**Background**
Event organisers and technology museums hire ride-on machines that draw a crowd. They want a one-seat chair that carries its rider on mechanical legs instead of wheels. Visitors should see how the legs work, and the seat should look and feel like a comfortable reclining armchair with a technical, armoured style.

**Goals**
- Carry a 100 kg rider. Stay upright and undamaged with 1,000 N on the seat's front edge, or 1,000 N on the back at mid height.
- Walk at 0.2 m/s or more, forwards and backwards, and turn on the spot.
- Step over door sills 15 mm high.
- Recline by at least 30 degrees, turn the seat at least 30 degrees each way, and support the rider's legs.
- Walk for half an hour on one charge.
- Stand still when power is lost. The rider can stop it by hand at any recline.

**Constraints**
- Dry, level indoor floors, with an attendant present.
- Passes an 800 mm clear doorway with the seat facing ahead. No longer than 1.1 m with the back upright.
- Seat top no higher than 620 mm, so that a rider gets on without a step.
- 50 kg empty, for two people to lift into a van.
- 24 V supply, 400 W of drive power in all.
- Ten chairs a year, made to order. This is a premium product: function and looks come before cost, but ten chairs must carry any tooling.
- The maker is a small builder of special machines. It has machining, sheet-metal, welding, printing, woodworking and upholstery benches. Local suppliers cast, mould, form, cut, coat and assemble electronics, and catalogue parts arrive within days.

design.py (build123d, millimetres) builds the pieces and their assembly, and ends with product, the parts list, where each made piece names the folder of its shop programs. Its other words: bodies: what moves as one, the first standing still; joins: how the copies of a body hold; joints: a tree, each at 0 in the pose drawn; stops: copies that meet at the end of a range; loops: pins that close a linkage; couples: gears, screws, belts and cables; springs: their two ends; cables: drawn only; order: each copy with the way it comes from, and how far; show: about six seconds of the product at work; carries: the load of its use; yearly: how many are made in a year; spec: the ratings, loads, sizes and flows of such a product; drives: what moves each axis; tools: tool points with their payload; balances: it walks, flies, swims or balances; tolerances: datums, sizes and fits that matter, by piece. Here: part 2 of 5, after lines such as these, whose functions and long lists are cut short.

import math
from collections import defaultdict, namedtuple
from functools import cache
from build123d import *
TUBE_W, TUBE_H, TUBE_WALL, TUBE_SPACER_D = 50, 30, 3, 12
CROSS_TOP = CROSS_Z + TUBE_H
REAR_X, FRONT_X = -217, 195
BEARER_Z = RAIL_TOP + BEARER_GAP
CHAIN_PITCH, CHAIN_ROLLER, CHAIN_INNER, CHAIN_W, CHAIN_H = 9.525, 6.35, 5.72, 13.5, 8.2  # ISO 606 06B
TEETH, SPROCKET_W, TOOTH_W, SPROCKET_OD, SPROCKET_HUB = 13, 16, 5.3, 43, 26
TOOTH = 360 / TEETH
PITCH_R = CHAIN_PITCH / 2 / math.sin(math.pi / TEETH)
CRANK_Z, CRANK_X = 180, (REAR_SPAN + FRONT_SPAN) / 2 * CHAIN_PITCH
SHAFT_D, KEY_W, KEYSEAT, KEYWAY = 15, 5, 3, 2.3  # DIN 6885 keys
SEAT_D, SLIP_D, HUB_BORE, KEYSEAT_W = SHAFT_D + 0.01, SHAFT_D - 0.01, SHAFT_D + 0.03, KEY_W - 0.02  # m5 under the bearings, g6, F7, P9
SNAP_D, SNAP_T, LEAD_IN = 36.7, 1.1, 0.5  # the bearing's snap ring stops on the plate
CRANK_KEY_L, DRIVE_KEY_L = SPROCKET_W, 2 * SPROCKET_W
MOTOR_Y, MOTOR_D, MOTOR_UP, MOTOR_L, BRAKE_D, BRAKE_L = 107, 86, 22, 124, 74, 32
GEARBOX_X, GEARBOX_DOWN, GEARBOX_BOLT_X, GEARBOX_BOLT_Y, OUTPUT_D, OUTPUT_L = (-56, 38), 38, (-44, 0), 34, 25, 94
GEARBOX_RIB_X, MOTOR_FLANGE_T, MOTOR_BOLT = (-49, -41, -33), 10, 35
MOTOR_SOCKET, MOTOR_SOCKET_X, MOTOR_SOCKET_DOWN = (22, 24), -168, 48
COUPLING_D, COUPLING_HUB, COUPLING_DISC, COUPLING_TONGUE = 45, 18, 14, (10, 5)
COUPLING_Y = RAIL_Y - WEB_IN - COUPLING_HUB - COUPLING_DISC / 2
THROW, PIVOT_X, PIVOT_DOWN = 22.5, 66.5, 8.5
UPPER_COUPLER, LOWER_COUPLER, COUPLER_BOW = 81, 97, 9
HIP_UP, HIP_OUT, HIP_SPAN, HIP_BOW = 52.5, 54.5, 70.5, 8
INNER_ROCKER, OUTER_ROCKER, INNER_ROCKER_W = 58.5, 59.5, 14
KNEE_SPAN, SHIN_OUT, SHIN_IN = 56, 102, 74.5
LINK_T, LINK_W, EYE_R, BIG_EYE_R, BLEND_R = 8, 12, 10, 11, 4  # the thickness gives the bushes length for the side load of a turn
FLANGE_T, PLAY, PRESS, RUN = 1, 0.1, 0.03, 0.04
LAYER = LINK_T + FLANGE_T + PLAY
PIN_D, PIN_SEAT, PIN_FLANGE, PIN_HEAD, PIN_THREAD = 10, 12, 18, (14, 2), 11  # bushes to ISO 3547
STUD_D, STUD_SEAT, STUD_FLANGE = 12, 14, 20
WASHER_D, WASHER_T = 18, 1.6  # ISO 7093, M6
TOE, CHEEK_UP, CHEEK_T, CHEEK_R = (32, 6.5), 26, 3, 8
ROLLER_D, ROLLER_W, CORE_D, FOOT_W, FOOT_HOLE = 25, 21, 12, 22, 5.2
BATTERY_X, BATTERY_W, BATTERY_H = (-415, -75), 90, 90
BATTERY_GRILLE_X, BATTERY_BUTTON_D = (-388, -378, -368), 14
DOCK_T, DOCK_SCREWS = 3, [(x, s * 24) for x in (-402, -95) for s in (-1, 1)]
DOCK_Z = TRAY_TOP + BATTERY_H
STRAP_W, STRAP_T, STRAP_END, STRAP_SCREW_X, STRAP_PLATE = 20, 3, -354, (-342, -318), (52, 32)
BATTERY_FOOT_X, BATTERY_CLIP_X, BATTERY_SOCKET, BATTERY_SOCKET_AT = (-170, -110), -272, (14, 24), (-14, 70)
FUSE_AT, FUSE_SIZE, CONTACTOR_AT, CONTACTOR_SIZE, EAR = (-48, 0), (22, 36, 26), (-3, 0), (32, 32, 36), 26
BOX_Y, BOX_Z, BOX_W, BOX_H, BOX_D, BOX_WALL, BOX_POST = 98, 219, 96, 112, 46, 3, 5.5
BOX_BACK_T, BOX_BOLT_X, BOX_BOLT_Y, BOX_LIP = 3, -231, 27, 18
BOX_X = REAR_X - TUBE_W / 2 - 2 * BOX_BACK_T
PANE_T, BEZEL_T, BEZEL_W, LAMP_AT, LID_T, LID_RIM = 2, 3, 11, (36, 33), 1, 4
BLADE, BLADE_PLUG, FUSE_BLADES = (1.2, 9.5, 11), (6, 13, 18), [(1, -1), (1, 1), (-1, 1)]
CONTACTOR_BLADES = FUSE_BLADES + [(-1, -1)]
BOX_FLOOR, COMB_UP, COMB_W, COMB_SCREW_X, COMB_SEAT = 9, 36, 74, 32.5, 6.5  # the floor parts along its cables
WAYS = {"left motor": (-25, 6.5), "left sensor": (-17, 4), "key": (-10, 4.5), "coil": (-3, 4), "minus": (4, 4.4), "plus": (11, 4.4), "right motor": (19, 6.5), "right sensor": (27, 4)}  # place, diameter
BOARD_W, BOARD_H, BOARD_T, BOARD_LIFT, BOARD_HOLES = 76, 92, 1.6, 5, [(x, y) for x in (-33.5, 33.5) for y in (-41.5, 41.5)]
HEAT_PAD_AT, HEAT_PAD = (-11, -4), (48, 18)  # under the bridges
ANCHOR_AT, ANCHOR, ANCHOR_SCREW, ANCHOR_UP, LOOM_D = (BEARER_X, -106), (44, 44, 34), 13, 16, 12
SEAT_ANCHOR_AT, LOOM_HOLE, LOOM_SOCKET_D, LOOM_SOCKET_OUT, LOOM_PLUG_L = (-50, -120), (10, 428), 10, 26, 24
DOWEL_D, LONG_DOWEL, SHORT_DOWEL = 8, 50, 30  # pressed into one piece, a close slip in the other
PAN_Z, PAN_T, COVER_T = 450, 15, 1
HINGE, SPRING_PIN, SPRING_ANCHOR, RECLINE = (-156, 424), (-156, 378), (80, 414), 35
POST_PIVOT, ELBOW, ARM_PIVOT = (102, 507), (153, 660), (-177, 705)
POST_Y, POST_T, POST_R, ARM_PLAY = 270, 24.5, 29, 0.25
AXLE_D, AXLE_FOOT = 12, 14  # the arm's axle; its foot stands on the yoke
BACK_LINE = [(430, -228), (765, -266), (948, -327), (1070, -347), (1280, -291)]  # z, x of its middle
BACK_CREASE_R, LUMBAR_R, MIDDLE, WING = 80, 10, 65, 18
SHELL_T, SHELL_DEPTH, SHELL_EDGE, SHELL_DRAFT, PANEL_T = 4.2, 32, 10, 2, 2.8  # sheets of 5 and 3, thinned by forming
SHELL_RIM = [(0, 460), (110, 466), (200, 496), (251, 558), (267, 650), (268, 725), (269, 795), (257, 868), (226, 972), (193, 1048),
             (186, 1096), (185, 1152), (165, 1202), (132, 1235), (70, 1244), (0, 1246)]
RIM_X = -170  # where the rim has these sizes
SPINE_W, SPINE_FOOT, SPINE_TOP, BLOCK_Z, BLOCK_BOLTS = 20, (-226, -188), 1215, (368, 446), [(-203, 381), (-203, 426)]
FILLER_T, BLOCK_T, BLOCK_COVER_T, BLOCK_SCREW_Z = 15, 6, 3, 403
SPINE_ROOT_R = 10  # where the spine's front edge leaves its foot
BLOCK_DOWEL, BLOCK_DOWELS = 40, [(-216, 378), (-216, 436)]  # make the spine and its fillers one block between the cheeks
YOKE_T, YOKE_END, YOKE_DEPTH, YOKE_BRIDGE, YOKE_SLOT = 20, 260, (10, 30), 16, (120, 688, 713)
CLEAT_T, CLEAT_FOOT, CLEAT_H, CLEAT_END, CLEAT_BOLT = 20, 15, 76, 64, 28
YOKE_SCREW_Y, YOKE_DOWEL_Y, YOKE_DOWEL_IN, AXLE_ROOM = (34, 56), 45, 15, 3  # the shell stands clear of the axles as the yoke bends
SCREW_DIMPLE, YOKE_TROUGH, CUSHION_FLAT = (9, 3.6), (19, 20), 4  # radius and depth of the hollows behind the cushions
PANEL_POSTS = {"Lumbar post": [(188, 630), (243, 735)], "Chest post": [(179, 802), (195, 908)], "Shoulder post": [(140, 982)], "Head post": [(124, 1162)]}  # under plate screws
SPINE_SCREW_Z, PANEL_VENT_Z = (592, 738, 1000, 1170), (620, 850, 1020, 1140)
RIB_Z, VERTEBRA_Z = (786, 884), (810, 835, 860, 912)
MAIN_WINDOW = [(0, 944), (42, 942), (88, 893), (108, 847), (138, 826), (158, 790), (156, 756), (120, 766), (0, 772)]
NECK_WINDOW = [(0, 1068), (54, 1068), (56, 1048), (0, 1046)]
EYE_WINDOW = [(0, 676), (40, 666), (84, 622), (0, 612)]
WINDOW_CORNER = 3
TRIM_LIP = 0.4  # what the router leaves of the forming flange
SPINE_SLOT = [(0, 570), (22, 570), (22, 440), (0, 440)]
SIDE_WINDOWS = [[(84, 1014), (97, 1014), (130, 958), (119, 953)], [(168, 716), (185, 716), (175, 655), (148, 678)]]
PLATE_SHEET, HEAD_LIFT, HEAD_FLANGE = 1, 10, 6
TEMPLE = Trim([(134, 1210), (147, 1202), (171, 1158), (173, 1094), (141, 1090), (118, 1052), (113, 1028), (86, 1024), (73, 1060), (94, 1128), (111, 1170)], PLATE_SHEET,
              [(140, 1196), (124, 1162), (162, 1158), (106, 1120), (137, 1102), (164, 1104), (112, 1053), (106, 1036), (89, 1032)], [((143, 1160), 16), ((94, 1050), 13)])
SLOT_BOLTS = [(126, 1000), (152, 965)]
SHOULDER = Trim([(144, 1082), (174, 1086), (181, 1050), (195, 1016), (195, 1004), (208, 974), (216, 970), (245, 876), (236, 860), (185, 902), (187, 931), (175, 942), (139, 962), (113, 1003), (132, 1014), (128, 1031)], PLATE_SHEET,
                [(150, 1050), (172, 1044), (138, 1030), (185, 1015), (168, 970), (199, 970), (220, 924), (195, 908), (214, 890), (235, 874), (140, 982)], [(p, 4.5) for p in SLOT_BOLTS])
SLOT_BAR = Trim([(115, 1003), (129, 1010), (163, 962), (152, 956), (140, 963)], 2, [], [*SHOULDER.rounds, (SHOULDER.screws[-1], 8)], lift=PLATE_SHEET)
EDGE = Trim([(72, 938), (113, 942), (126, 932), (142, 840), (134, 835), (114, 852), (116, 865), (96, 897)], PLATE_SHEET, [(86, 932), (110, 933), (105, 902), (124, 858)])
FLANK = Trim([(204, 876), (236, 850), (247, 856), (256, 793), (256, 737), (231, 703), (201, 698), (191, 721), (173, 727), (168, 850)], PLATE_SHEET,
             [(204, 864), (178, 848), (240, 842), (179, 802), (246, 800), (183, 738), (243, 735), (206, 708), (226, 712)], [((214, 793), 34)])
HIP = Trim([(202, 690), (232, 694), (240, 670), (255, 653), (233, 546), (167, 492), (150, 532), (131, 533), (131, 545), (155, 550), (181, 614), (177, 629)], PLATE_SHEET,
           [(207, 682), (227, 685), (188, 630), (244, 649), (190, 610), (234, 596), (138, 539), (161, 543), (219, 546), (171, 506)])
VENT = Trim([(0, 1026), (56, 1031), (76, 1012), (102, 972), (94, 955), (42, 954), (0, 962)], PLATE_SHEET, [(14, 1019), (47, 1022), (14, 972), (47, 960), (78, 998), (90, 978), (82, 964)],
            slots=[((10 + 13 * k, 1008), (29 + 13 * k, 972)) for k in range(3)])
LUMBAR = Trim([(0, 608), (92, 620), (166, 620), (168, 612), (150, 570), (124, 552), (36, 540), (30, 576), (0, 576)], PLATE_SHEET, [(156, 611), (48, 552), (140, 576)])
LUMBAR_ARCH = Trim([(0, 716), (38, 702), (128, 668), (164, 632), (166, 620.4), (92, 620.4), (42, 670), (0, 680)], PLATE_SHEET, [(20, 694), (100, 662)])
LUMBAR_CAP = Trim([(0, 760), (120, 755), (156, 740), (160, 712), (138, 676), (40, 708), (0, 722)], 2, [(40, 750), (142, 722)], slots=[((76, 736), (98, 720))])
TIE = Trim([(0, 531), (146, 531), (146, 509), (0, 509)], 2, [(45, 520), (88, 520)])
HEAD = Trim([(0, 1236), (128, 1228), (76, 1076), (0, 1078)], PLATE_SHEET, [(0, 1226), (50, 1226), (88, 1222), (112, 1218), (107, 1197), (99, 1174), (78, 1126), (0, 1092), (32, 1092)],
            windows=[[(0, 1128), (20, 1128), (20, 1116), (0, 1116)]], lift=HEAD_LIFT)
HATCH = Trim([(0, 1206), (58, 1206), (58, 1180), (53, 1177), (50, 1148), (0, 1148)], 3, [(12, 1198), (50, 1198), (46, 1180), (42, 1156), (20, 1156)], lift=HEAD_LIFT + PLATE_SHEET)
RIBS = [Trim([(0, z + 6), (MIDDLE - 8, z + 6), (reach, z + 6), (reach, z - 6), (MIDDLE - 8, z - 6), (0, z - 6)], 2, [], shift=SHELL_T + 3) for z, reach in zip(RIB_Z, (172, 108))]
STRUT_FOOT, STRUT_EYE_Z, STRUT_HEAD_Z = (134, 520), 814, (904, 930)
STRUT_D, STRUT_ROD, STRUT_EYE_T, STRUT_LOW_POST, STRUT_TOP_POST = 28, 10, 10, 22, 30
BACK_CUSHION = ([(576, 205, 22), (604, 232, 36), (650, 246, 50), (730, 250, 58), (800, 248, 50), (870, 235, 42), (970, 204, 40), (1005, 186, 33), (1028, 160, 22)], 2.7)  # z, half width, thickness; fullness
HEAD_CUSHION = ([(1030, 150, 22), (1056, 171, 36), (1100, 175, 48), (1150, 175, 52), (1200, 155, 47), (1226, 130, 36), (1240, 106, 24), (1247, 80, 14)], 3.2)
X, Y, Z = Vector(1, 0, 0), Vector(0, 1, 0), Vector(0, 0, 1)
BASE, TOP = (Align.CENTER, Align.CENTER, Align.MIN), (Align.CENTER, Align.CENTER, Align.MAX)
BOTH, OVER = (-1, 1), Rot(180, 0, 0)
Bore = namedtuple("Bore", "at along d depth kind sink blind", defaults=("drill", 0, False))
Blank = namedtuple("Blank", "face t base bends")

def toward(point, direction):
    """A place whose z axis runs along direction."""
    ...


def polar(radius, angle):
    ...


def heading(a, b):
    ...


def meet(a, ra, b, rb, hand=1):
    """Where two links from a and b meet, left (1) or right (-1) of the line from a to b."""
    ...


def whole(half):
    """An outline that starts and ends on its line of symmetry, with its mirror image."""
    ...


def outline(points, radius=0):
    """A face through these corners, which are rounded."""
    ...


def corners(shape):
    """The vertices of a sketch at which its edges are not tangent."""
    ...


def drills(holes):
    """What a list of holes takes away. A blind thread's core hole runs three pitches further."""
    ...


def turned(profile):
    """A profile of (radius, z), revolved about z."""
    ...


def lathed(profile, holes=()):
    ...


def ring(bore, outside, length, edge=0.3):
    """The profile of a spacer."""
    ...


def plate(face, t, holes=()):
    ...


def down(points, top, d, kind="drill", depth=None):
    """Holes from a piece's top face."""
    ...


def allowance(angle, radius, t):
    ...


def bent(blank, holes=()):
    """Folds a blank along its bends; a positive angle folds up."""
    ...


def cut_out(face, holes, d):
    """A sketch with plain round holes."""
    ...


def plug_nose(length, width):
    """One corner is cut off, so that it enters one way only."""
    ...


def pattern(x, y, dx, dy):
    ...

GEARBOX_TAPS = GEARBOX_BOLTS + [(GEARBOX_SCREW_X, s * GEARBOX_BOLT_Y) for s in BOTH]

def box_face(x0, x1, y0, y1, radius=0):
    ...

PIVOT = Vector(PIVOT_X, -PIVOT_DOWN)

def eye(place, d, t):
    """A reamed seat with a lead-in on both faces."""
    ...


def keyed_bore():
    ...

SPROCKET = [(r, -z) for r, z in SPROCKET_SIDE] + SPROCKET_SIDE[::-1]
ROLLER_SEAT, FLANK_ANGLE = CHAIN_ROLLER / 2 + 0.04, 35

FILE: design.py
def make_sprocket():
    """Narrow, with its teeth in the middle of the hub. A gap lies on +x, over the keyway; straight flanks"""
    roots = [polar(ROLLER_SEAT, s * (90 + FLANK_ANGLE)) for s in BOTH]
    with BuildPart() as part:
        add(lathed(SPROCKET))
        with BuildSketch():
            with PolarLocations(PITCH_R, TEETH):
                Circle(ROLLER_SEAT)
                add(outline([roots[0], roots[0] + polar(6, -FLANK_ANGLE), roots[1] + polar(6, FLANK_ANGLE), roots[1]]))
        extrude(amount=TOOTH_W, both=True, mode=Mode.SUBTRACT)
        with Locations((SHAFT_D / 2 + KEYWAY, 0, 0)):
            Box(KEY_W, KEY_W, SPROCKET_W, align=(Align.MAX, Align.CENTER, Align.CENTER), mode=Mode.SUBTRACT)
    return part.part


def make_chain(span, angle):
    """From a shaft at the origin, whose sprocket stands at angle, to one span pitches along +x."""
    links, far, half = round(2 * span + TEETH), Vector(span * CHAIN_PITCH, 0), TEETH / 2

    def on_path(s):
        s %= links
        if s < half:
            return polar(PITCH_R, 90 + s * TOOTH)
        if s < half + span:
            return Vector((s - half) * CHAIN_PITCH, -PITCH_R)
        if s < TEETH + span:
            return far + polar(PITCH_R, 270 + (s - half - span) * TOOTH)
        return far + Vector((TEETH + span - s) * CHAIN_PITCH, PITCH_R)

    rollers = [on_path((angle - 90) / TOOTH + k) for k in range(links)]
    edges = {1: [], -1: []}
    for a, b in zip(rollers, rollers[1:] + rollers[:1]):
        out = (b - a).normalized().cross(Z)
        for s in BOTH:
            edges[s] += [a + (b - a) * 0.14 + out * (s * CHAIN_H / 2), (a + b) / 2 + out * (s * 0.37 * CHAIN_H), b - (b - a) * 0.14 + out * (s * CHAIN_H / 2)]
    plates = Face(Wire.make_polygon(edges[1]), [Wire.make_polygon(edges[-1])])
    with BuildPart() as part:
        with Locations(*rollers):
            Cylinder(CHAIN_ROLLER / 2, CHAIN_INNER)
        for s in BOTH:
            extrude(Pos(0, 0, s * CHAIN_INNER / 2) * plates, (CHAIN_W - CHAIN_INNER) / 2, dir=Z * s)
    return part.part


def make_gearmotor():
    """Worm gearbox, motor and brake; the output lies along y."""
    (x0, x1), top = GEARBOX_X, BEARER_Z - CRANK_Z
    with BuildPart() as part:
        with BuildSketch(Plane.XZ):
            add(box_face(x0, x1 - 26, -GEARBOX_DOWN, top, 4))
            Circle(GEARBOX_DOWN)
        extrude(amount=MOTOR_D / 2, both=True)
        Cylinder(24, OUTPUT_L, rotation=(90, 0, 0))
        with BuildSketch(Plane.YZ.offset(x0)):
            with Locations((0, MOTOR_UP)):
                RectangleRounded(MOTOR_D, MOTOR_D, 10)
        extrude(amount=-MOTOR_FLANGE_T)
        with Locations(*[toward((x0 - MOTOR_FLANGE_T, y, z), -X) for y, z in pattern(0, MOTOR_UP, MOTOR_BOLT, MOTOR_BOLT)]):
            Cylinder(4, 4, align=BASE)
        with Locations(*[(x, 0, MOTOR_UP) for x in GEARBOX_RIB_X]):
            Box(3, MOTOR_D + 3, MOTOR_D)
        r, b = MOTOR_D / 2 - 0.5, BRAKE_D / 2
        add(toward((x0 - MOTOR_FLANGE_T, 0, MOTOR_UP), -X) * turned(((0, 0), (r, 0), (r, MOTOR_L - 2), (r - 2, MOTOR_L), (b, MOTOR_L), (b, MOTOR_L + BRAKE_L - 4), (b - 4, MOTOR_L + BRAKE_L), (0, MOTOR_L + BRAKE_L))))
        with Locations((MOTOR_SOCKET_X, 0, MOTOR_UP - MOTOR_SOCKET_DOWN)):
            Box(*MOTOR_SOCKET, MOTOR_SOCKET_DOWN, align=BASE)
        add(Pos(MOTOR_SOCKET_X, 0, MOTOR_UP - MOTOR_SOCKET_DOWN) * OVER * plug_nose(*MOTOR_SOCKET), mode=Mode.SUBTRACT)
        Cylinder(OUTPUT_D / 2 + 0.05, 2 * OUTPUT_L, rotation=(90, 0, 0), mode=Mode.SUBTRACT)
        with Locations(*[toward((0, s * OUTPUT_L / 2, 0), Y * s) for s in BOTH]):
            Cylinder(21, 3, align=TOP, mode=Mode.SUBTRACT)
        with Locations(*[(x, y, top) for x, y in GEARBOX_TAPS]):
            Cylinder(3, 14, align=TOP, mode=Mode.SUBTRACT)
    return part.part


def make_gearmotor_output():
    """The worm wheel's shaft with its key."""
    end, r, tip = OUTPUT_L / 2 - 3 + PLAY, OUTPUT_D / 2, COUPLING_Y - COUPLING_DISC / 2 - 0.5 - MOTOR_Y
    with BuildPart() as part:
        add(turned(((0, -end - 2), (r + 3, -end - 2), (r + 3, -end), (r, -end), (r, end), (r + 3, end), (r + 3, end + 2), (SLIP_D / 2, end + 2), (SLIP_D / 2, tip - LEAD_IN), (SLIP_D / 2 - LEAD_IN, tip), (0, tip))))
        with Locations((SHAFT_D / 2 - KEYSEAT + KEY_W / 2, 0, tip - 1)):
            Box(KEY_W, KEY_W, CRANK_KEY_L, align=TOP)
    return part.part


SET_SCREW_AT = (COUPLING_D / 2, 0, COUPLING_HUB / 2)


def make_coupling_hub():
    """An Oldham coupling lets the gearbox move with the bearer, and the drive shaft with the rail."""
    with BuildPart() as part:
        Box(COUPLING_D, COUPLING_TONGUE[0], COUPLING_TONGUE[1], align=TOP)
        Cylinder(COUPLING_D / 2, COUPLING_D, mode=Mode.INTERSECT)
        Cylinder(COUPLING_D / 2, COUPLING_HUB, align=BASE)
        extrude(keyed_bore(), COUPLING_D, both=True, mode=Mode.SUBTRACT)
        add(drills([Bore(SET_SCREW_AT, -X, 6, COUPLING_D / 2)]), mode=Mode.SUBTRACT)
    return part.part


def make_coupling_disc():
    with BuildPart() as part:
        Cylinder(COUPLING_D / 2, COUPLING_DISC)
        for s in BOTH:
            with Locations(Pos(0, 0, s * COUPLING_DISC / 2) * Rot(0, 0, 45 - 45 * s)):
                Box(2 * COUPLING_D, COUPLING_TONGUE[0], 2 * COUPLING_TONGUE[1], mode=Mode.SUBTRACT)
    return part.part


# ================================================================ legs
HIP_CORNER = meet((0, 0), HIP_OUT, (HIP_UP, 0), HIP_SPAN, -1)
OUTER_KNEE = meet((0, 0), KNEE_SPAN, (SHIN_IN, 0), SHIN_OUT)
FOOT_BOLTS = [(SHIN_IN - CHEEK_UP, 0), (SHIN_IN, 0), (SHIN_IN + TOE[0], TOE[1])]


def linkage(angle):
    """The joints of a leg that reaches out along +x, from its crank's centre."""
    pin = polar(THROW, angle)
    top, knee = meet(pin, UPPER_COUPLER, PIVOT, HIP_UP), meet(pin, LOWER_COUPLER, PIVOT, INNER_ROCKER, -1)
    corner = meet(top, HIP_SPAN, PIVOT, HIP_OUT)
    outer_knee = meet(corner, OUTER_ROCKER, knee, KNEE_SPAN)
    return pin, top, corner, knee, outer_knee, meet(outer_knee, SHIN_OUT, knee, SHIN_IN)


def link_face(eyes, bars, width=LINK_W):
    """Eyes (place, radius) joined by bars (from, to, bow to the left), blended into each other."""
    with BuildSketch() as sketch:
        for a, b, bow in bars:
            a, b = Vector(a), Vector(b)
            if bow:
                SlotArc(Edge.make_three_point_arc(a, (a + b) / 2 + Z.cross((b - a).normalized()) * bow, b), width)
            else:
                with Locations((a + b) / 2):
                    SlotCenterToCenter((b - a).length, width, rotation=heading(a, b))
        for place, radius in eyes:
            with Locations(place):
                Circle(radius)
        fillet(corners(sketch.sketch), BLEND_R if len(bars) == 1 else BLEND_R / 2)
    return sketch.sketch


def bar_face(length, bow=0, first=BIG_EYE_R, width=LINK_W):
    return link_face([((0, 0), first), ((length, 0), EYE_R)], [((0, 0), (length, 0), bow)], width)


def eyes(*holes):
    """Seats for bushes and pins."""
    return [h for place, d in holes for h in eye(place, d, LINK_T)]


UPPER_COUPLER_HOLES = eyes(((0, 0), STUD_SEAT), ((UPPER_COUPLER, 0), PIN_D))
LOWER_COUPLER_HOLES = eyes(((0, 0), STUD_SEAT), ((LOWER_COUPLER, 0), PIN_SEAT))
INNER_ROCKER_HOLES = eyes(((0, 0), STUD_SEAT), ((INNER_ROCKER, 0), PIN_D))
OUTER_ROCKER_HOLES = eyes(((0, 0), PIN_D), ((OUTER_ROCKER, 0), PIN_D))
HIP_HOLES = eyes(((0, 0), STUD_SEAT), ((HIP_UP, 0), PIN_SEAT), (HIP_CORNER, PIN_SEAT))
SHIN_HOLES = eyes(((0, 0), PIN_SEAT), (OUTER_KNEE, PIN_SEAT)) + down(FOOT_BOLTS[:2], LINK_T, FOOT_HOLE)


def hip_face():
    a, b, c = (0, 0), (HIP_UP, 0), HIP_CORNER
    return link_face([(a, BIG_EYE_R), (b, EYE_R), (c, EYE_R)], [(a, b, 0), (a, c, 0), (b, c, -HIP_BOW)])


def shin_face():
    a, b, c = (0, 0), (SHIN_IN, 0), OUTER_KNEE
    return link_face([(a, EYE_R), (b, CHEEK_R), (c, EYE_R)], [(a, b, 0), (a, c, 0), (b, c, 0)])


def make_upper_coupler():
    return plate(bar_face(UPPER_COUPLER), LINK_T, UPPER_COUPLER_HOLES)


def make_lower_coupler():
    return plate(bar_face(LOWER_COUPLER, -COUPLER_BOW), LINK_T, LOWER_COUPLER_HOLES)


def make_inner_rocker():
    return plate(bar_face(INNER_ROCKER, width=INNER_ROCKER_W), LINK_T, INNER_ROCKER_HOLES)


def make_outer_rocker():
    return plate(bar_face(OUTER_ROCKER, first=EYE_R), LINK_T, OUTER_ROCKER_HOLES)


def make_upper_triangle():
    return plate(hip_face(), LINK_T, HIP_HOLES)


def make_foot_triangle():
    return plate(shin_face(), LINK_T, SHIN_HOLES)


def pin_end(layers):
    return LINK_T + layers * LAYER + PLAY


def pin_profile(layers):
    """Head, the seat that is pressed into one link, a journal for so many more, and M6 for the nut."""
    (head, high), end, seat, journal = PIN_HEAD, pin_end(layers), (PIN_D + PRESS) / 2, (PIN_D - RUN) / 2
    return [(0, -high), (head / 2 - 0.5, -high), (head / 2, 0.5 - high), (head / 2, 0), (seat, 0), (seat, LINK_T), (journal, LINK_T), (journal, end - 0.3), (journal - 0.3, end),
            (2.25, end), (2.25, end + WASHER_T), (3, end + WASHER_T), (3, end + PIN_THREAD - 0.7), (2.3, end + PIN_THREAD), (0, end + PIN_THREAD)]


def make_leg_pin(layers):
    return lathed(pin_profile(layers))


def bush(bore, seat, length, flange, flange_t):
    """The flange stands on z = 0; the bore is over size by what the press closes."""
    inside, r = (bore + PRESS) / 2, (seat + PRESS) / 2
    return [(inside, -length), (r - 0.3, -length), (r, 0.3 - length), (r, 0), (flange / 2, 0), (flange / 2, flange_t), (inside, flange_t)]


PIN_BUSH, PIVOT_BUSH = bush(PIN_D - PRESS, PIN_SEAT, LINK_T, PIN_FLANGE, FLANGE_T), bush(STUD_D - PRESS, STUD_SEAT, LINK_T, STUD_FLANGE, FLANGE_T)  # as fitted
FOOT_SPACER, ROLLER_CORE = ring(FOOT_HOLE, 12, (FOOT_W - LINK_T) / 2), ring(FOOT_HOLE, CORE_D + 0.08, FOOT_W)
ROLLER = ring(CORE_D, ROLLER_D, ROLLER_W, 1.5)


def make_pin_bush():
    return lathed(PIN_BUSH)


def make_pivot_bush():
    return lathed(PIVOT_BUSH)


def make_foot_spacer():
    return lathed(FOOT_SPACER)


def make_roller_core():
    return lathed(ROLLER_CORE)


def make_roller():
    """Clamped, so that it pushes both ways; hard, so that it skids in a turn."""
    return lathed(ROLLER)


def make_foot_cheek():
    top, middle, axle = map(Vector, FOOT_BOLTS)
    with BuildSketch() as sketch:
        for a, b in ((top, middle), (middle, axle)):
            with Locations((a + b) / 2):
                SlotCenterToCenter((b - a).length, 2 * CHEEK_R, rotation=heading(a, b))
    return plate(cut_out(sketch.sketch, FOOT_BOLTS, FOOT_HOLE), CHEEK_T)


# ================================================================ electrics
def battery_plan(end, half, radius):
    with BuildSketch() as sketch:
        add(box_face(BATTERY_X[0], end, -half, half))
        fillet(sketch.vertices().group_by(Axis.X)[0], radius)
        fillet(sketch.vertices().group_by(Axis.X)[-1], 6)
    return sketch.sketch


BATTERY_TAPS = [((x, y, BATTERY_H), -1) for x, y in DOCK_SCREWS + [(x, 0) for x in STRAP_SCREW_X]] + [((x, 0, 0), 1) for x in (*BATTERY_FOOT_X, BATTERY_CLIP_X)]
BATTERY_OUTLET = Plane(origin=(BATTERY_X[1], *BATTERY_SOCKET_AT), x_dir=Z, z_dir=X).location


def make_battery():
    x0, x1 = BATTERY_X
    with BuildPart() as part:
        with BuildSketch(Plane.XZ) as side:
            add(outline([(x0, BATTERY_H), (x0, BATTERY_H - 22), (x0 + 42, 0), (x1, 0), (x1, BATTERY_H)]))
            fillet(side.vertices().sort_by_distance((x0 + 42, 0))[0], 30)
            fillet(side.vertices().sort_by_distance((x0, BATTERY_H - 22))[0], 25)
        extrude(amount=BATTERY_W / 2, both=True)
        fillet([e for f in part.faces().filter_by(Axis.Y) for e in f.edges() if e.center().Z < BATTERY_H - 1 and e.center().X < x1 - 1], 16)
        with Locations(*[(x, s * 14, BATTERY_H) for x in BATTERY_GRILLE_X for s in BOTH]):
            Box(3, 24, 4, mode=Mode.SUBTRACT)
        with Locations((BATTERY_GRILLE_X[1], 0, BATTERY_H)):
            Cylinder(BATTERY_BUTTON_D / 2, 2 * DOCK_T + 2)
        with Locations(*[toward(p, Z * s) for p, s in BATTERY_TAPS]):
            Cylinder(2.5, 10, align=BASE, mode=Mode.SUBTRACT)
        add(BATTERY_OUTLET * plug_nose(*BATTERY_SOCKET), mode=Mode.SUBTRACT)
    return part.part


def make_dock_plate():
    with BuildSketch() as sketch:
        add(battery_plan(BATTERY_X[1] - 8, BATTERY_W / 2 - 3, 18))
        add(box_face(-394, -360, -30, 30, 8), mode=Mode.SUBTRACT)
        add([box_face(-354, -262, s * 14, s * 32, 4) for s in BOTH], mode=Mode.SUBTRACT)
        with Locations((-150, 0)):
            with GridLocations(8, 12, 8, 3):
                Circle(2, mode=Mode.SUBTRACT)
    return plate(cut_out(sketch.sketch, DOCK_SCREWS + [(x, 0) for x in STRAP_SCREW_X], 5.5), DOCK_T)


STRAP_BEND = allowance(90, STRAP_T, STRAP_T)
STRAP_FOLD = REAR_X - TUBE_W / 2
STRAP_DROP = CROSS_TOP - DOCK_Z - DOCK_T - 4 * STRAP_T


def strap_blank():
    """From the cross tube's top down to the battery; x is 0 at the tube's rear face."""
    low = -2 * STRAP_BEND - STRAP_DROP
    along = lambda x: low + x - (STRAP_FOLD - 3 * STRAP_T)
    face = cut_out(cut_out(box_face(along(STRAP_END), 38, -STRAP_W / 2, STRAP_W / 2, 3), [(TUBE_W / 2, 0)], 6.6), [(along(x), 0) for x in STRAP_SCREW_X], 5.5)
    return Blank(face, STRAP_T, (10, 0), [((x, STRAP_W), (x, -STRAP_W), angle, STRAP_T) for x, angle in ((-STRAP_BEND / 2, -90), (low + STRAP_BEND / 2, 90))])


def make_battery_strap():
    return bent(strap_blank())


def make_strap_plate():
    (length, width), middle = STRAP_PLATE, sum(STRAP_SCREW_X) / 2
    return plate(cut_out(box_face(middle - length / 2, middle + length / 2, -width / 2, width / 2, 2), [(x, 0) for x in STRAP_SCREW_X], 5.5), STRAP_T)


def blade_places(size, blades):
    length, width, height = size
    return [Pos(i * length / 4, j * width / 4, height) for i, j in blades]


def eared(length, width, height, blades):
    """A moulded case with a screw ear on each side."""
    with BuildPart() as part:
        extrude(box_face(-length / 2, length / 2, -width / 2, width / 2, 3), height)
        with BuildSketch():
            SlotCenterToCenter(2 * EAR, 12, rotation=90)
            with Locations(*[(0, s * EAR) for s in BOTH]):
                Circle(2.25, mode=Mode.SUBTRACT)
        extrude(amount=3)
        with Locations(*blade_places((length, width, height), blades)):
            Box(*BLADE, align=BASE)
    return part.part


def make_contactor():
    return eared(*CONTACTOR_SIZE, CONTACTOR_BLADES)


def make_fuse():
    return eared(*FUSE_SIZE, FUSE_BLADES)


# The control box's frame: x to the rider's right, y up, z to the rear, from its back plate
BOX_CORNERS = pattern(0, 0, BOX_W / 2 - BOX_POST, BOX_H / 2 - BOX_POST)
BOX_BACK_HOLES = down(BOX_CORNERS + BOARD_HOLES, BOX_BACK_T, 3, "tap")


def box_back_blank():
    t, fold = BOX_BACK_T, CROSS_TOP - BOX_Z - BOX_BACK_T
    wide, half = allowance(90, t, t), BOX_W / 2
    face = cut_out(box_face(-half, half, -BOX_H / 2, fold + wide + BOX_LIP, 3), [(s * BOX_BOLT_Y, fold + wide + BOX_BOLT_X - BOX_X - 2 * t) for s in BOTH], 6.6)
    return Blank(face, t, (0, 0), [((half + 1, fold + wide / 2), (-half - 1, fold + wide / 2), -90, t)])


def make_box_back():
    return bent(box_back_blank(), BOX_BACK_HOLES)


WAY_HOLES = [Bore((x, -BOX_H / 2, COMB_UP), Y, d, BOX_FLOOR + 0.5) for x, d in WAYS.values()]
COMB_SCREWS = [(s * COMB_SCREW_X, (BOX_FLOOR - BOX_H) / 2) for s in BOTH]


def box_plan(inset=0):
    return box_face(inset - BOX_W / 2, BOX_W / 2 - inset, inset - BOX_H / 2, BOX_H / 2 - inset, 4 if not inset else 2)


def make_control_box():
    with BuildPart() as part:
        extrude(box_plan(), BOX_D)
        with BuildSketch() as room:
            add(box_face(BOX_WALL - BOX_W / 2, BOX_W / 2 - BOX_WALL, BOX_FLOOR - BOX_H / 2, BOX_H / 2 - BOX_WALL))
            with Locations(*BOX_CORNERS):
                Circle(4, mode=Mode.SUBTRACT)
            fillet(corners(room.sketch), 1)
            with Locations(*BOX_CORNERS):
                Circle(1.7)
        extrude(amount=BOX_D, mode=Mode.SUBTRACT)
        with BuildSketch(Plane.XY.offset(COMB_UP)):
            add(comb_face(0.2))
        extrude(amount=BOX_D, mode=Mode.SUBTRACT)
        add(drills(WAY_HOLES + down(COMB_SCREWS, COMB_UP, 2.7, depth=14)), mode=Mode.SUBTRACT)
    return part.part


def comb_face(play=0):
    return box_face(-COMB_W / 2 - play, COMB_W / 2 + play, -BOX_H / 2 - play, BOX_FLOOR - BOX_H / 2 + play)


def make_cable_comb():
    """Closes the box's floor over cables that come with their plugs on, and grips them"""
    with BuildPart() as part:
        with BuildSketch(Plane.XY.offset(COMB_UP)):
            add(comb_face())
        extrude(amount=BOX_D - COMB_UP)
        add(drills(WAY_HOLES + down(COMB_SCREWS, BOX_D, 3.8) + down(COMB_SCREWS, BOX_D, 7, depth=BOX_D - COMB_UP - COMB_SEAT)), mode=Mode.SUBTRACT)
    return part.part


def make_box_lid():
    return plate(box_face(LID_RIM - BOX_W / 2, BOX_W / 2 - LID_RIM, LID_RIM / 2, BOX_D - LID_RIM / 2, 3), LID_T)


def make_box_pane():
    return plate(cut_out(cut_out(box_plan(), BOX_CORNERS, 3.4), [LAMP_AT], 5.1), PANE_T)


def make_box_bezel():
    with BuildSketch() as sketch:
        add(box_plan())
        add(box_face(BEZEL_W - BOX_W / 2, LAMP_AT[0] - 11, BEZEL_W - BOX_H / 2, BOX_H / 2 - BEZEL_W, 2), mode=Mode.SUBTRACT)
        add(box_face(LAMP_AT[0] - 6, LAMP_AT[0] + 6, BEZEL_W - BOX_H / 2, BOX_H / 2 - BEZEL_W, 2), mode=Mode.SUBTRACT)
    return plate(cut_out(sketch.sketch, BOX_CORNERS, 3.4), BEZEL_T)


def make_board():
    return plate(cut_out(box_face(-BOARD_W / 2, BOARD_W / 2, -BOARD_H / 2, BOARD_H / 2), BOARD_HOLES, 3.2), BOARD_T)


BOARD_SPACER = ring(3.3, 6, BOARD_LIFT, 0.2)


def make_board_spacer():
    return lathed(BOARD_SPACER)


def make_heat_pad():
    """Leads the bridges' heat into the back plate"""
    with BuildPart() as part:
        Box(*HEAT_PAD, BOARD_LIFT, align=BASE)
    return part.part


def make_loom_anchor():
    """One at each end of the sleeve in which the switches' cable crosses the swivel; the lower holds its socket, and comes off with the seat."""
    length, width, height = ANCHOR
    with BuildPart() as part:
        with BuildSketch():
            RectangleRounded(length, width, 4)
        with BuildSketch(Plane.XY.offset(height)):
            RectangleRounded(length - 8, width - 6, 4)
        loft()
        with Locations(*[(0, s * ANCHOR_SCREW, 0) for s in BOTH]):
            Cylinder(2.25, height, align=BASE, mode=Mode.SUBTRACT)
            with Locations((0, 0, 8)):
                Cylinder(4.3, height, align=BASE, mode=Mode.SUBTRACT)
        add(drills([Bore((s * length / 2, 0, ANCHOR_UP), -X * s, d, length / 2) for s, d in ((-1, LOOM_D + 0.2), (1, LOOM_SOCKET_D + 0.2))]), mode=Mode.SUBTRACT)
    return part.part

# ================================================================ back
def back_x(y, z):
    """The rear face of the back shell: flat bands up the middle, and a wing swept forward on each side."""
    k = band(z)
    (z0, x0), (z1, x1) = BACK_LINE[k:k + 2]
    return x0 + (x1 - x0) * (z - z0) / (z1 - z0) + max(abs(y) - MIDDLE, 0) * math.tan(math.radians(WING))


def band(z):
    return sum(z > knot for knot, _ in BACK_LINE[1:-1])


def back_point(y, z, shift=0):
    return Vector(back_x(y, z) + shift, y, z)

def back_normal(y, z):
    """Points to the rear."""
    (z0, x0), (z1, x1) = BACK_LINE[band(z):band(z) + 2]
    return Vector(-1, math.copysign(math.tan(math.radians(WING)), y) * (abs(y) > MIDDLE), (x1 - x0) / (z1 - z0)).normalized()


def on_back(y, z, lift=0, shift=0):
    return toward(back_point(y, z, shift) + back_normal(y, z) * lift, back_normal(y, z))


def beneath(y, z, shift, t):
    """The point t further forward, square to the face at shift."""
    return back_point(y, z, shift) - back_normal(y, z) * t


@cache
def back_line(wall=0):
    """The middle of the rear face, in x and z, or of the face a wall's thickness before it."""
    normals = [back_normal(0, z) for z, _ in BACK_LINE[1:]]
    knots = [Vector(x, 0, z) - (n + m) * (wall / (1 + n.dot(m))) for (z, x), n, m in zip(BACK_LINE, normals[:1] + normals, normals + normals[-1:])]
    with BuildLine(Plane.XZ) as line:
        FilletPolyline(*[(p.X, p.Z) for p in knots], radius=[LUMBAR_R + wall, BACK_CREASE_R - wall, BACK_CREASE_R - wall])
    return line.wire()


@cache
def ahead(shift, wall=0):
    """All that lies in front of the rear face, moved forward by shift, less a wall."""
    start, reach, knee = back_line(wall) @ 0, 330, MIDDLE - wall * math.tan(math.radians(WING / 2))
    with BuildPart() as part:
        with BuildSketch(Plane.XY.offset(start.Z)) as section:
            add(outline([(start.X + (abs(y) - knee) * math.tan(math.radians(WING)), y) for y in (-reach, -knee, knee, reach)] + [(start.X + 300, y) for y in (reach, -reach)]))
            fillet(section.vertices().group_by(Axis.X)[0], LUMBAR_R - wall)
        sweep(path=back_line(wall), normal=(0, 0, 1))
    return Pos(shift, 0, 0) * part.part


def smooth(points, way=X, **words):
    """A closed curve that starts that way from its line of symmetry."""
    return Edge.make_spline([Vector(p) for p in points + points[:1]], tangents=[way, way], scale=False, **words)


def offset_points(points, inset):
    """Points along a smooth outline, moved inward."""
    curve = smooth(points)
    spots = [k / 64 for k in range(64)]
    return [curve.position_at(s) + Z.cross(curve.tangent_at(s)) * inset for s in spots]


def closed(half):
    return half + [(-u, v) for u, v in half[-2:0:-1]]


def rim_points(inset, x):
    """The shell's outline (y, z) at x, with its draft."""
    return offset_points(closed(SHELL_RIM), inset + (RIM_X - x) * math.tan(math.radians(SHELL_DRAFT)))


@cache
def within_rim(inset):
    return Solid.make_loft([Wire([smooth([(x, p.X, p.Y) for p in rim_points(inset, x)], Y)]) for x in (-370, -90)], ruled=True)


@cache
def shell_form(wall):
    """The back's body, or with wall the room inside it."""
    with BuildPart() as part:
        add(within_rim(wall))
        add(ahead(0, wall), mode=Mode.INTERSECT)
        side = max(part.faces(), key=lambda f: f.bounding_box().size.X * f.bounding_box().size.Z)
        fillet([e for e in side.edges() if all(abs(e.position_at(s).X - back_x(e.position_at(s).Y, e.position_at(s).Z) - wall) < 3 for s in (0, 0.5, 1))], SHELL_EDGE - wall)
    return part.part


def shell_windows():
    return [whole(w) for w in (MAIN_WINDOW, NECK_WINDOW, EYE_WINDOW, SPINE_SLOT)] + [[(s * y, z) for y, z in w] for w in SIDE_WINDOWS for s in BOTH]


def both_sides(points):
    return [(s * y, z) for s in BOTH for y, z in points if y or s > 0]


def strut_y(z):
    """Each strut lies in one plane, square to its wing."""
    y0, z0 = STRUT_FOOT
    return y0 - (back_x(0, z) - back_x(0, z0)) * math.sin(math.radians(2 * WING)) / 2


STRUT_POSTS = [STRUT_FOOT] + [(strut_y(z), z) for z in STRUT_HEAD_Z]
SCREWED_TRIMS = (TEMPLE, SHOULDER, EDGE, FLANK, HIP, VENT, LUMBAR, LUMBAR_ARCH, LUMBAR_CAP, TIE, HEAD)
POST_SPOTS = both_sides(sum(PANEL_POSTS.values(), []))
TRIM_SPOTS = [p for trim in SCREWED_TRIMS for p in both_sides(trim.screws) if p not in POST_SPOTS]
SHELL_HOLES = [Bore(back_point(y, z), -back_normal(y, z), d, SHELL_T + 1)
               for spots, d in ((TRIM_SPOTS, 2.7), (POST_SPOTS, 3.9), (both_sides(SLOT_BOLTS), 4.5), (both_sides(STRUT_POSTS), 5.5), ([(0, z) for z in SPINE_SCREW_Z], 5.5)) for y, z in spots]
SHELL_HOLES += [Bore((ARM_PIVOT[0], s * POST_Y, ARM_PIVOT[1]), -Y * s, AXLE_FOOT + 2 * AXLE_ROOM, 10) for s in BOTH]


def trim_line():
    """Where the shell is cut from its flange, in y and z."""
    spots = [rim_points(-TRIM_LIP, back_x(p.X, p.Y) + SHELL_DEPTH)[k] for k, p in enumerate(rim_points(0, RIM_X))]
    return smooth(spots)


def make_back_shell():
    with BuildPart() as part:
        with BuildSketch(Plane.YZ.offset(-400)):
            add(Face(Wire([trim_line()])))
        extrude(amount=320)
        add(ahead(SHELL_DEPTH, -SHELL_T - TRIM_LIP), mode=Mode.INTERSECT)
        add(shell_form(0))
        add([shell_form(SHELL_T), ahead(SHELL_DEPTH)], mode=Mode.SUBTRACT)
        with BuildSketch(Plane.YZ.offset(-400)):
            add([outline(w, WINDOW_CORNER) for w in shell_windows()])
        extrude(amount=400, mode=Mode.SUBTRACT)
        add(drills(SHELL_HOLES), mode=Mode.SUBTRACT)
    return part.part


def post_length(y, z):
    return round(-SHELL_DEPTH * back_normal(y, z).X - SHELL_T, 2)


def panel_post(name):
    return ring(2.7, 12, post_length(*PANEL_POSTS[name][0]))


def make_panel_post(name):
    """Backs the panel. Its rear screw is a plate's, so the panel comes off with its cushions on"""
    return lathed(panel_post(name))


def on_panel(y, z):
    """Where a post's screw bears on the panel's front."""
    return on_back(y, z, -SHELL_T - post_length(y, z) - PANEL_T) * OVER


PANEL_BOTTOM = 574
PANEL_HOLES = ([Bore(beneath(0, z, SHELL_DEPTH, PANEL_T), back_normal(0, z), 5.5, PANEL_T + 1) for z in PANEL_VENT_Z]
               + [Bore(on_panel(*p).position, back_normal(*p), 3.9, PANEL_T + 1) for p in POST_SPOTS])


def yoke_slot():
    half, low, high = YOKE_SLOT
    return box_face(-half, half, low, high, 4)


def panel_outline():
    """Follows the shell's rim, a little inside it, from the seat upward."""
    half = [(y, z) for y, z in SHELL_RIM if z > PANEL_BOTTOM + 40]
    inset = [2 + (RIM_X - back_x(y, z) - SHELL_DEPTH) * math.tan(math.radians(SHELL_DRAFT)) for y, z in half]
    spots = [(0, PANEL_BOTTOM), (120, PANEL_BOTTOM), (225, PANEL_BOTTOM + 6)] + [(max(y - i, 0), z - i * (z > 1200)) for (y, z), i in zip(half, inset)]
    return smooth(closed(spots))


def make_back_panel():
    """Closes the shell's front and carries the cushions"""
    with BuildPart() as part:
        with BuildSketch(Plane.YZ.offset(-400)):
            add(Face(Wire([panel_outline()])))
        extrude(amount=320)
        add(ahead(SHELL_DEPTH), mode=Mode.INTERSECT)
        add(ahead(SHELL_DEPTH, PANEL_T), mode=Mode.SUBTRACT)
        extrude(Plane.YZ * yoke_slot(), 400, dir=-X, mode=Mode.SUBTRACT)
        add(drills(PANEL_HOLES), mode=Mode.SUBTRACT)
    return part.part


def between(rows, count):
    """Rows at even steps along a smooth curve through the given ones."""
    curve = Edge.make_spline([Vector(row) for row in rows])
    return [tuple(curve @ (k / (count - 1))) for k in range(count)]


def cushion_row(z, half, thick, full):
    """Points across a pad that follows the wings; full: 2 is a lens, 5 has steep sides."""
    row, middle = [], sum(back_x(0, z + dz) for dz in range(-30, 31, 10)) / 7
    for k in range(17):
        turn = math.pi * k / 16
        y = (half - 2 * math.sin(turn)) * math.copysign(abs(math.cos(turn)) ** (2 / full), math.cos(turn))
        sweep_x = (math.hypot(max(abs(y) - MIDDLE + 30, 0), 30) - 30) * math.tan(math.radians(WING))
        row.append(back_point(y, z, SHELL_DEPTH + (middle + sweep_x + thick + 3 - back_x(y, z)) * abs(math.sin(turn)) ** (2 / full)))
    return row


def cushion_form(rows, full, inset):
    """A pad's outside, or with inset the foam under its cover."""
    grid, sections = [cushion_row(*row, full) for row in between(rows, 20)], []
    for under, row, above in zip(grid[:1] + grid, grid, grid[1:] + grid[-1:]):
        normals = [(up - low).cross(after - before).normalized() for low, up, before, after in zip(under, above, row[:1] + row, row[1:] + row[-1:])]
        rise = inset * (1 if row is grid[0] else -1 if row is grid[-1] else -normals[len(row) // 2].Z)
        front = [p + Z * rise - Vector(n.X, n.Y) * ((inset + rise * n.Z) / (1 - n.Z**2)) for p, n in zip(row, normals)]
        rear = [Vector(back_x(0, row[0].Z) - 20, s * (front[0].Y + 3), front[0].Z) for s in BOTH]
        sections.append(Wire([Edge.make_spline(front, parameters=list(range(len(row)))), Edge.make_line(front[-1], rear[0]), Edge.make_line(*rear), Edge.make_line(rear[1], front[0])]))
    return Solid.make_loft(sections)


def dimple_places():
    ball, deep = SCREW_DIMPLE
    return [on_panel(*p) * Pos(0, 0, deep - ball) for p in POST_SPOTS]


def trough_place():
    radius, deep = YOKE_TROUGH
    return YOKE * Pos(CLEAT_FRONT + deep - radius, 0, 0)


def cushion_recesses(inset):
    """Room for the posts' screws, and for the yoke; its trough runs out where the wings sweep forward."""
    trough = trough_place() * Solid.make_cylinder(YOKE_TROUGH[0] + inset, 2 * YOKE_END, Plane((0, -YOKE_END, 0), x_dir=-X, z_dir=Y))
    return [place * Solid.make_sphere(SCREW_DIMPLE[0] + inset, Plane((0, 0, 0), x_dir=-Z, z_dir=X)) for place in dimple_places()] + [trough]


@cache
def cushion_blank(rows, full, inset):
    with BuildPart() as part:
        add(cushion_form(rows, full, inset))
        add(ahead(SHELL_DEPTH, PANEL_T + inset), mode=Mode.INTERSECT)
    return part.part


def cushion(rows, full, inset):
    with BuildPart() as part:
        add(cushion_blank(tuple(rows), full, inset))
        add(cushion_recesses(inset), mode=Mode.SUBTRACT)
    return part.part


def cushion_cover(rows, full):
    """A sewn bag that is pulled over the foam; the zip that shuts its lower end is left out"""
    with BuildPart() as part:
        add(cushion(rows, full, 0))
        add(cushion(rows, full, COVER_T), mode=Mode.SUBTRACT)
        split(bisect_by=Plane.XY.offset(rows[0][0] + COVER_T + 0.4))
    return part.part


def cushion_bed():
    """Shaves a flat from the back cushion's lower end and from its shoulder, on which it lies to be carved"""
    low, high = (back_point(0, z, SHELL_DEPTH + PANEL_T + COVER_T + CUSHION_FLAT) for z in (BACK_CUSHION[0][0][0], BACK_LINE[2][0]))
    return Plane(origin=low, z_dir=Y.cross(high - low))


def make_back_cushion():
    with BuildPart() as part:
        add(cushion(*BACK_CUSHION, COVER_T))
        split(bisect_by=cushion_bed())
    return part.part


def make_head_cushion():
    return cushion(*HEAD_CUSHION, COVER_T)


def make_back_cover():
    return cushion_cover(*BACK_CUSHION)


def make_head_cover():
    return cushion_cover(*HEAD_CUSHION)


@cache
def draping(side, low, high, t, lift, shift, across):
    """How a sheet lies on the back: its place, (y, z) -> flat, and its bends (u, angle).
    side 0: across the middle, within one band; 1 or -1: up that wing, from z = low to high."""
    wing = side * (MIDDLE + 50)
    if side:
        knots = [z for z, _ in BACK_LINE[1:-1] if low < z < high]
        spots, creases = [(wing, low)] + [(wing, z + 1) for z in knots], [(wing, z) for z in knots]
        crease = Vector(math.sin(math.radians(WING)), side * math.cos(math.radians(WING)), 0) * side
    else:
        spots, creases = ([(MIDDLE + 1, low), (0, low), (-MIDDLE - 1, low)], [(MIDDLE, low), (-MIDDLE, low)]) if across else ([(0, low)], [])
        crease = (back_point(0, high) - back_point(0, low)).normalized()
    normals = [back_normal(*p) for p in spots]
    starts, offsets, bends = [back_point(*spots[0], shift) + normals[0] * lift], [0], []
    for spot, n, m in zip(creases, normals, normals[1:]):
        corner = back_point(*spot, shift) + (n + m) * (lift / (1 + n.dot(m)))
        angle = math.copysign(n.get_angle(m), -m.dot(crease.cross(n)))
        setback, wide = (2 * t + t * (angle > 0)) * math.tan(math.radians(abs(angle) / 2)), allowance(angle, 2 * t, t)
        u = offsets[-1] + (corner - starts[-1]).dot(crease.cross(n))
        bends.append((u - setback + wide / 2, angle))
        starts.append(corner)
        offsets.append(u - 2 * setback + wide)

    def flat(y, z):
        k = sum(z > c[1] for c in creases) if side else sum(y < c[0] for c in creases)
        point = back_point(y, z, shift) + normals[k] * lift
        return Vector(offsets[k] + (point - starts[k]).dot(crease.cross(normals[k])), (point - starts[0]).dot(crease))

    return Plane(origin=starts[0], x_dir=crease.cross(normals[0]), z_dir=normals[0]).location, flat, bends


def drape(trim, side=0):
    heights = [z for _, z in trim.outline]
    return draping(side, min(heights), max(heights), trim.t, trim.lift, trim.shift, max(y for y, _ in trim.outline) > MIDDLE)


def trim_blank(trim, side=0, more=()):
    """A plate of the back in the flat. more: further holes, (y, z) and diameter."""
    _, flat, bends = drape(trim, side)
    hands = [side] if side else BOTH
    points = [flat(side * y, z) for y, z in trim.outline] if side else [flat(y, z) for y, z in whole(trim.outline)]
    with BuildSketch() as sketch:
        add(outline(points, 1.5))
        for window in trim.windows:
            add(outline([flat(y, z) for y, z in whole(window)], 2), mode=Mode.SUBTRACT)
        for spot, d in {(s * y, z): d for s in hands for (y, z), d in [*((p, 3.9) for p in trim.screws), *trim.rounds, *more]}.items():
            with Locations(flat(*spot)):
                Circle(d / 2, mode=Mode.SUBTRACT)
        for a, b in [[flat(s * y, z) for y, z in slot] for s in hands for slot in trim.slots]:
            with Locations((a + b) / 2):
                SlotCenterToCenter((b - a).length, 5, rotation=heading(a, b), mode=Mode.SUBTRACT)
    low, high = min(p.Y for p in points) - 1, max(p.Y for p in points) + 1
    first = min(points, key=lambda p: p.X)
    return Blank(sketch.sketch, trim.t, (first.X, first.Y), [((u, low), (u, high), angle, 2 * trim.t) for u, angle in bends])


def head_blank():
    """Stands off the shell, with a flange down each slanted edge."""
    blank = trim_blank(HEAD, more=[(p, 2.8) for p in HATCH.screws] + [((0, SPINE_SCREW_Z[-1]), 6)])
    flat, bends, t = drape(HEAD)[1], list(blank.bends), HEAD.t
    wide = allowance(90, t, t)
    with BuildSketch() as sketch:
        add(blank.face)
        for s in BOTH:
            top, chin = (flat(s * y, z) for y, z in HEAD.outline[1:3])
            along = (top - chin).normalized()
            out = Z.cross(along) * s
            a, b = chin + along * 24, top - along * 5
            add(outline([a - out, b - out, b + out * (wide + HEAD_FLANGE), a + out * (wide + HEAD_FLANGE)]))
            ends = [p + out * (wide / 2 + 0.5) for p in (a - along * 0.2, b + along * 0.2)][::-s]
            bends.append((*[(p.X, p.Y) for p in ends], -90, t))
    return Blank(sketch.sketch, t, blank.base, bends)


def tie_blank():
    return trim_blank(TIE, more=[(STRUT_FOOT, 5.5)])


def rib_blank(k):
    return trim_blank(RIBS[k], more=[((0, RIB_Z[k]), 4.5)])


def vent_blank():
    return trim_blank(VENT, more=[((0, SPINE_SCREW_Z[2]), 5.5)])


def lumbar_blank():
    return trim_blank(LUMBAR, more=[((0, SPINE_SCREW_Z[0]), 5.5)])


def lumbar_cap_blank():
    return trim_blank(LUMBAR_CAP, more=[((0, SPINE_SCREW_Z[1]), 5.5)])


def make_temple_plate(side):
    return bent(trim_blank(TEMPLE, side))


def make_shoulder_plate(side):
    return bent(trim_blank(SHOULDER, side))


def make_flank_plate(side):
    return bent(trim_blank(FLANK, side))


def make_edge_plate():
    return plate(trim_blank(EDGE, 1).face, EDGE.t)


def make_slot_bar():
    return plate(trim_blank(SLOT_BAR, 1).face, SLOT_BAR.t)


def make_hip_plate():
    return plate(trim_blank(HIP, 1).face, HIP.t)


def make_vent_plate():
    return bent(vent_blank())


def make_lumbar_plate():
    return bent(lumbar_blank())


def make_lumbar_arch():
    return bent(trim_blank(LUMBAR_ARCH))


def make_lumbar_cap():
    return bent(lumbar_cap_blank())


def make_tie_strap():
    return bent(tie_blank())


def make_head_plate():
    return bent(head_blank())


def make_hatch():
    return plate(trim_blank(HATCH).face, HATCH.t)


def make_rib(k):
    return bent(rib_blank(k))


HEAD_SPACER = ring(3.9, 8, HEAD_LIFT)
LOW_POST, TOP_POST = ring(5.5, 12, STRUT_LOW_POST), ring(5.5, 12, STRUT_TOP_POST)


def make_head_spacer():
    return lathed(HEAD_SPACER)


def make_low_post():
    return lathed(LOW_POST)


def make_top_post():
    return lathed(TOP_POST)


def strut_ends(side):
    """The middles of a strut's two eyes, and their axes."""
    spots = [(side * STRUT_FOOT[0], STRUT_FOOT[1], TIE.t + STRUT_LOW_POST + STRUT_EYE_T / 2), (side * strut_y(STRUT_EYE_Z), STRUT_EYE_Z, STRUT_TOP_POST - STRUT_EYE_T / 2)]
    return [(back_point(y, z) + back_normal(y, z) * lift, back_normal(y, z)) for y, z, lift in spots]


def strut_place(side):
    (low, n), (high, _) = strut_ends(side)
    along = (high - low).normalized()
    return Plane(origin=low, x_dir=n - along * n.dot(along), z_dir=along).location


def make_strut():
    """A bought damper with an eye at each end, and six screws round its collar. Both eyes sit on the back, so it does no work."""
    (low, n), (high, m) = strut_ends(1)
    length, r, rod = (high - low).length, STRUT_D / 2, STRUT_ROD / 2 - 0.5
    grooves = [p for z in (122, 128, 134) for p in ((r, z), (r - 1, z), (r - 1, z + 2), (r, z + 2))]
    with BuildPart() as part:
        add(turned(((0, 5), (rod, 5), (rod, 8), (rod + 2.5, 8), (rod + 2.5, 20), (rod, 23), (rod, 94), (r - 2, 94), (r, 97), *grooves, (r, length - 32), (r + 1, length - 32), (r + 1, length - 27), (r - 4, length - 24), (r - 4, length - 16), (rod - 1.5, length - 14), (rod - 1.5, length - 5), (0, length - 5))))
        with Locations(*[toward(polar(r, angle) + Z * 103, polar(1, angle)) for angle in range(30, 360, 60)]):
            Cylinder(2, 2.4)
        with Locations(*[strut_place(1).inverse() * toward(*end) for end in ((low, n), (high, m))]):
            Cylinder(9, STRUT_EYE_T)
            Cylinder(2.6, STRUT_EYE_T + 4, mode=Mode.SUBTRACT)
    return part.part


LINK_STOPS = [(back_point(strut_y(z), z) - back_point(strut_y(STRUT_EYE_Z), STRUT_EYE_Z)).length for z in (STRUT_EYE_Z, *STRUT_HEAD_Z)]


def make_strut_link():
    _, low, high = LINK_STOPS
    half = [(0, -7), (6, -7), (5, low - 24), (19, low + 6), (10, high + 14), (0, high + 14)]
    return plate(cut_out(outline(whole(half), 3), [(0, v) for v in LINK_STOPS], 5.5), 3)


# The yoke's frame: its origin between the arms' pivots, z up the spine
YOKE = Plane(origin=(ARM_PIVOT[0], 0, ARM_PIVOT[1]), x_dir=-back_normal(0, ARM_PIVOT[1]), z_dir=Y.cross(back_normal(0, ARM_PIVOT[1]))).location


def yoke_x(y, shift):
    return (ARM_PIVOT[0] - back_x(y, ARM_PIVOT[1]) - shift) * back_normal(0, ARM_PIVOT[1]).X


CLEAT_FRONT = yoke_x(0, SHELL_DEPTH)
CLEAT_AXIS = CLEAT_FRONT - 13  # the spine's neutral axis
CLEAT_BOLTS = [(CLEAT_AXIS, s * CLEAT_BOLT) for s in BOTH]


def spine_holes():
    """In the spine's own frame: x and z of the seat's frame, and its thickness."""
    own = lambda p: Vector(p.X, p.Z, 0)
    hole = lambda z, shift, way, d, depth, t=0: Bore(own(beneath(0, z, shift, t)) + Z * SPINE_W / 2, own(back_normal(0, z)) * way, d, depth, "blind tap")
    return ([hole(z, 0, -1, 5, 13, SHELL_T) for z in SPINE_SCREW_Z]
            + [hole(z, RIBS[0].shift, -1, 4, 10) for z in RIB_Z] + [hole(z, 0, -1, 4, 10, SHELL_T) for z in VERTEBRA_Z]
            + [Bore(own(beneath(0, z, 0, SHELL_T)) + Z * SPINE_W / 2, -own(back_normal(0, z)), 4.5, 6, blind=True) for y, z in HEAD.screws if y == 0 and z < SPINE_TOP]
            + down([own((YOKE * Pos(x, 0, z)).position) for x, z in CLEAT_BOLTS], SPINE_W, 6.6) + down([own((YOKE * Pos(CLEAT_AXIS, 0, 0)).position)], SPINE_W, DOWEL_D - PRESS, "ream")
            + down(BLOCK_BOLTS, SPINE_W, 8.5) + down(BLOCK_DOWELS, SPINE_W, DOWEL_D - PRESS, "ream"))


def spine_face():
    """The back's backbone; only its foot is in sight."""
    rear, front = (Plane.XZ.to_local_coords(line) for line in (back_line(SHELL_T), Pos(SHELL_DEPTH, 0, 0) * back_line()))
    with BuildSketch() as sketch:
        with BuildLine():
            add([rear, front])
            for end in (0, 1):
                Line(rear @ end, front @ end)
        make_face()
        add(outline([(-400, BLOCK_Z[1]), (0, BLOCK_Z[1]), (0, SPINE_TOP), (-400, SPINE_TOP)]), mode=Mode.INTERSECT)
        add(outline([(x, z) for x, z in zip(SPINE_FOOT + SPINE_FOOT[::-1], sorted(BLOCK_Z * 2))]))
        fillet(sketch.vertices().sort_by_distance((back_x(0, BLOCK_Z[1]) + SHELL_DEPTH, BLOCK_Z[1]))[0], SPINE_ROOT_R)
        for z in RIB_Z:
            add(outline([(back_x(0, z + dz) + shift, z + dz) for dz, shift in ((-7, -2), (-7, RIBS[0].shift), (7, RIBS[0].shift), (7, -2))]), mode=Mode.SUBTRACT)
    return sketch.sketch


def make_spine():
    return plate(spine_face(), SPINE_W, spine_holes())


YOKE_HOLES = ([Bore((0, s * YOKE_END, YOKE_T / 2), -Y * s, 8, 16, "blind tap") for s in BOTH]
              + [Bore((CLEAT_FRONT, s * y, YOKE_T / 2), X, 6, YOKE_BRIDGE, "tap") for s in BOTH for y in YOKE_SCREW_Y]
              + [Bore((CLEAT_FRONT, s * YOKE_DOWEL_Y, YOKE_T / 2), X, DOWEL_D - PRESS, YOKE_BRIDGE, "ream") for s in BOTH])
# A cleat is drawn in y and z of the yoke, from its rear face
CLEAT_REAR, CLEAT_OUT = CLEAT_FRONT - CLEAT_T, SPINE_W / 2 + CLEAT_FOOT
CLEAT_HOLES = ([Bore((CLEAT_OUT, z, x - CLEAT_REAR), -X, 6.6, CLEAT_FOOT) for x, z in CLEAT_BOLTS]
               + [Bore((SPINE_W / 2, 0, CLEAT_AXIS - CLEAT_REAR), X, DOWEL_D + PRESS, (LONG_DOWEL - SPINE_W) / 2 + 0.5, "ream", blind=True)]
               + down([(y, 0) for y in YOKE_SCREW_Y], CLEAT_T, 6.6) + down([(YOKE_DOWEL_Y, 0)], CLEAT_T, DOWEL_D + PRESS, "ream"))


def yoke_face():
    """Carries the arms' pivots. It passes in front of the spine, so that neither is cut"""
    meets_wing = lambda middle, wing: MIDDLE + (middle - wing) / math.tan(math.radians(WING))
    rear, front = ([(0, yoke_x(0, middle)), (meets_wing(middle, wing), yoke_x(0, middle)), (YOKE_END, yoke_x(YOKE_END, wing))]
                   for middle, wing in zip((SHELL_DEPTH, SHELL_DEPTH + YOKE_BRIDGE), YOKE_DEPTH))
    return outline([(x, y) for y, x in whole(rear + front[::-1])])


def make_yoke():
    return plate(yoke_face(), YOKE_T, YOKE_HOLES)


def make_cleat():
    """A tee: its foot is bolted along the spine, its stem behind the yoke. Dowels take the load of an arm"""
    half = [(SPINE_W / 2, CLEAT_H / 2), (CLEAT_OUT, CLEAT_H / 2), (CLEAT_OUT, YOKE_T / 2), (CLEAT_END, YOKE_T / 2)]
    return plate(outline(half + [(y, -z) for y, z in half[::-1]], 3), CLEAT_T, CLEAT_HOLES)


def make_vertebra():
    with BuildPart() as part:
        extrude(outline(whole([(0, 10), (14, 10), (40, 5), (40, -2), (14, -10), (0, -10)]), 2), 10)
        chamfer(part.faces().sort_by(Axis.Z)[-1].edges(), 1.5)
        Cylinder(2.25, 30, mode=Mode.SUBTRACT)
    return part.part


FILLER_HOLES = down(BLOCK_BOLTS, FILLER_T, 8.5) + down(BLOCK_DOWELS, FILLER_T, DOWEL_D + PRESS, "ream") + [Bore((SPINE_FOOT[0], BLOCK_SCREW_Z, FILLER_T / 2), X, 6, 12, "blind tap")]
CHEEK_HOLES = BLOCK_BOLTS + [HINGE, SPRING_PIN]
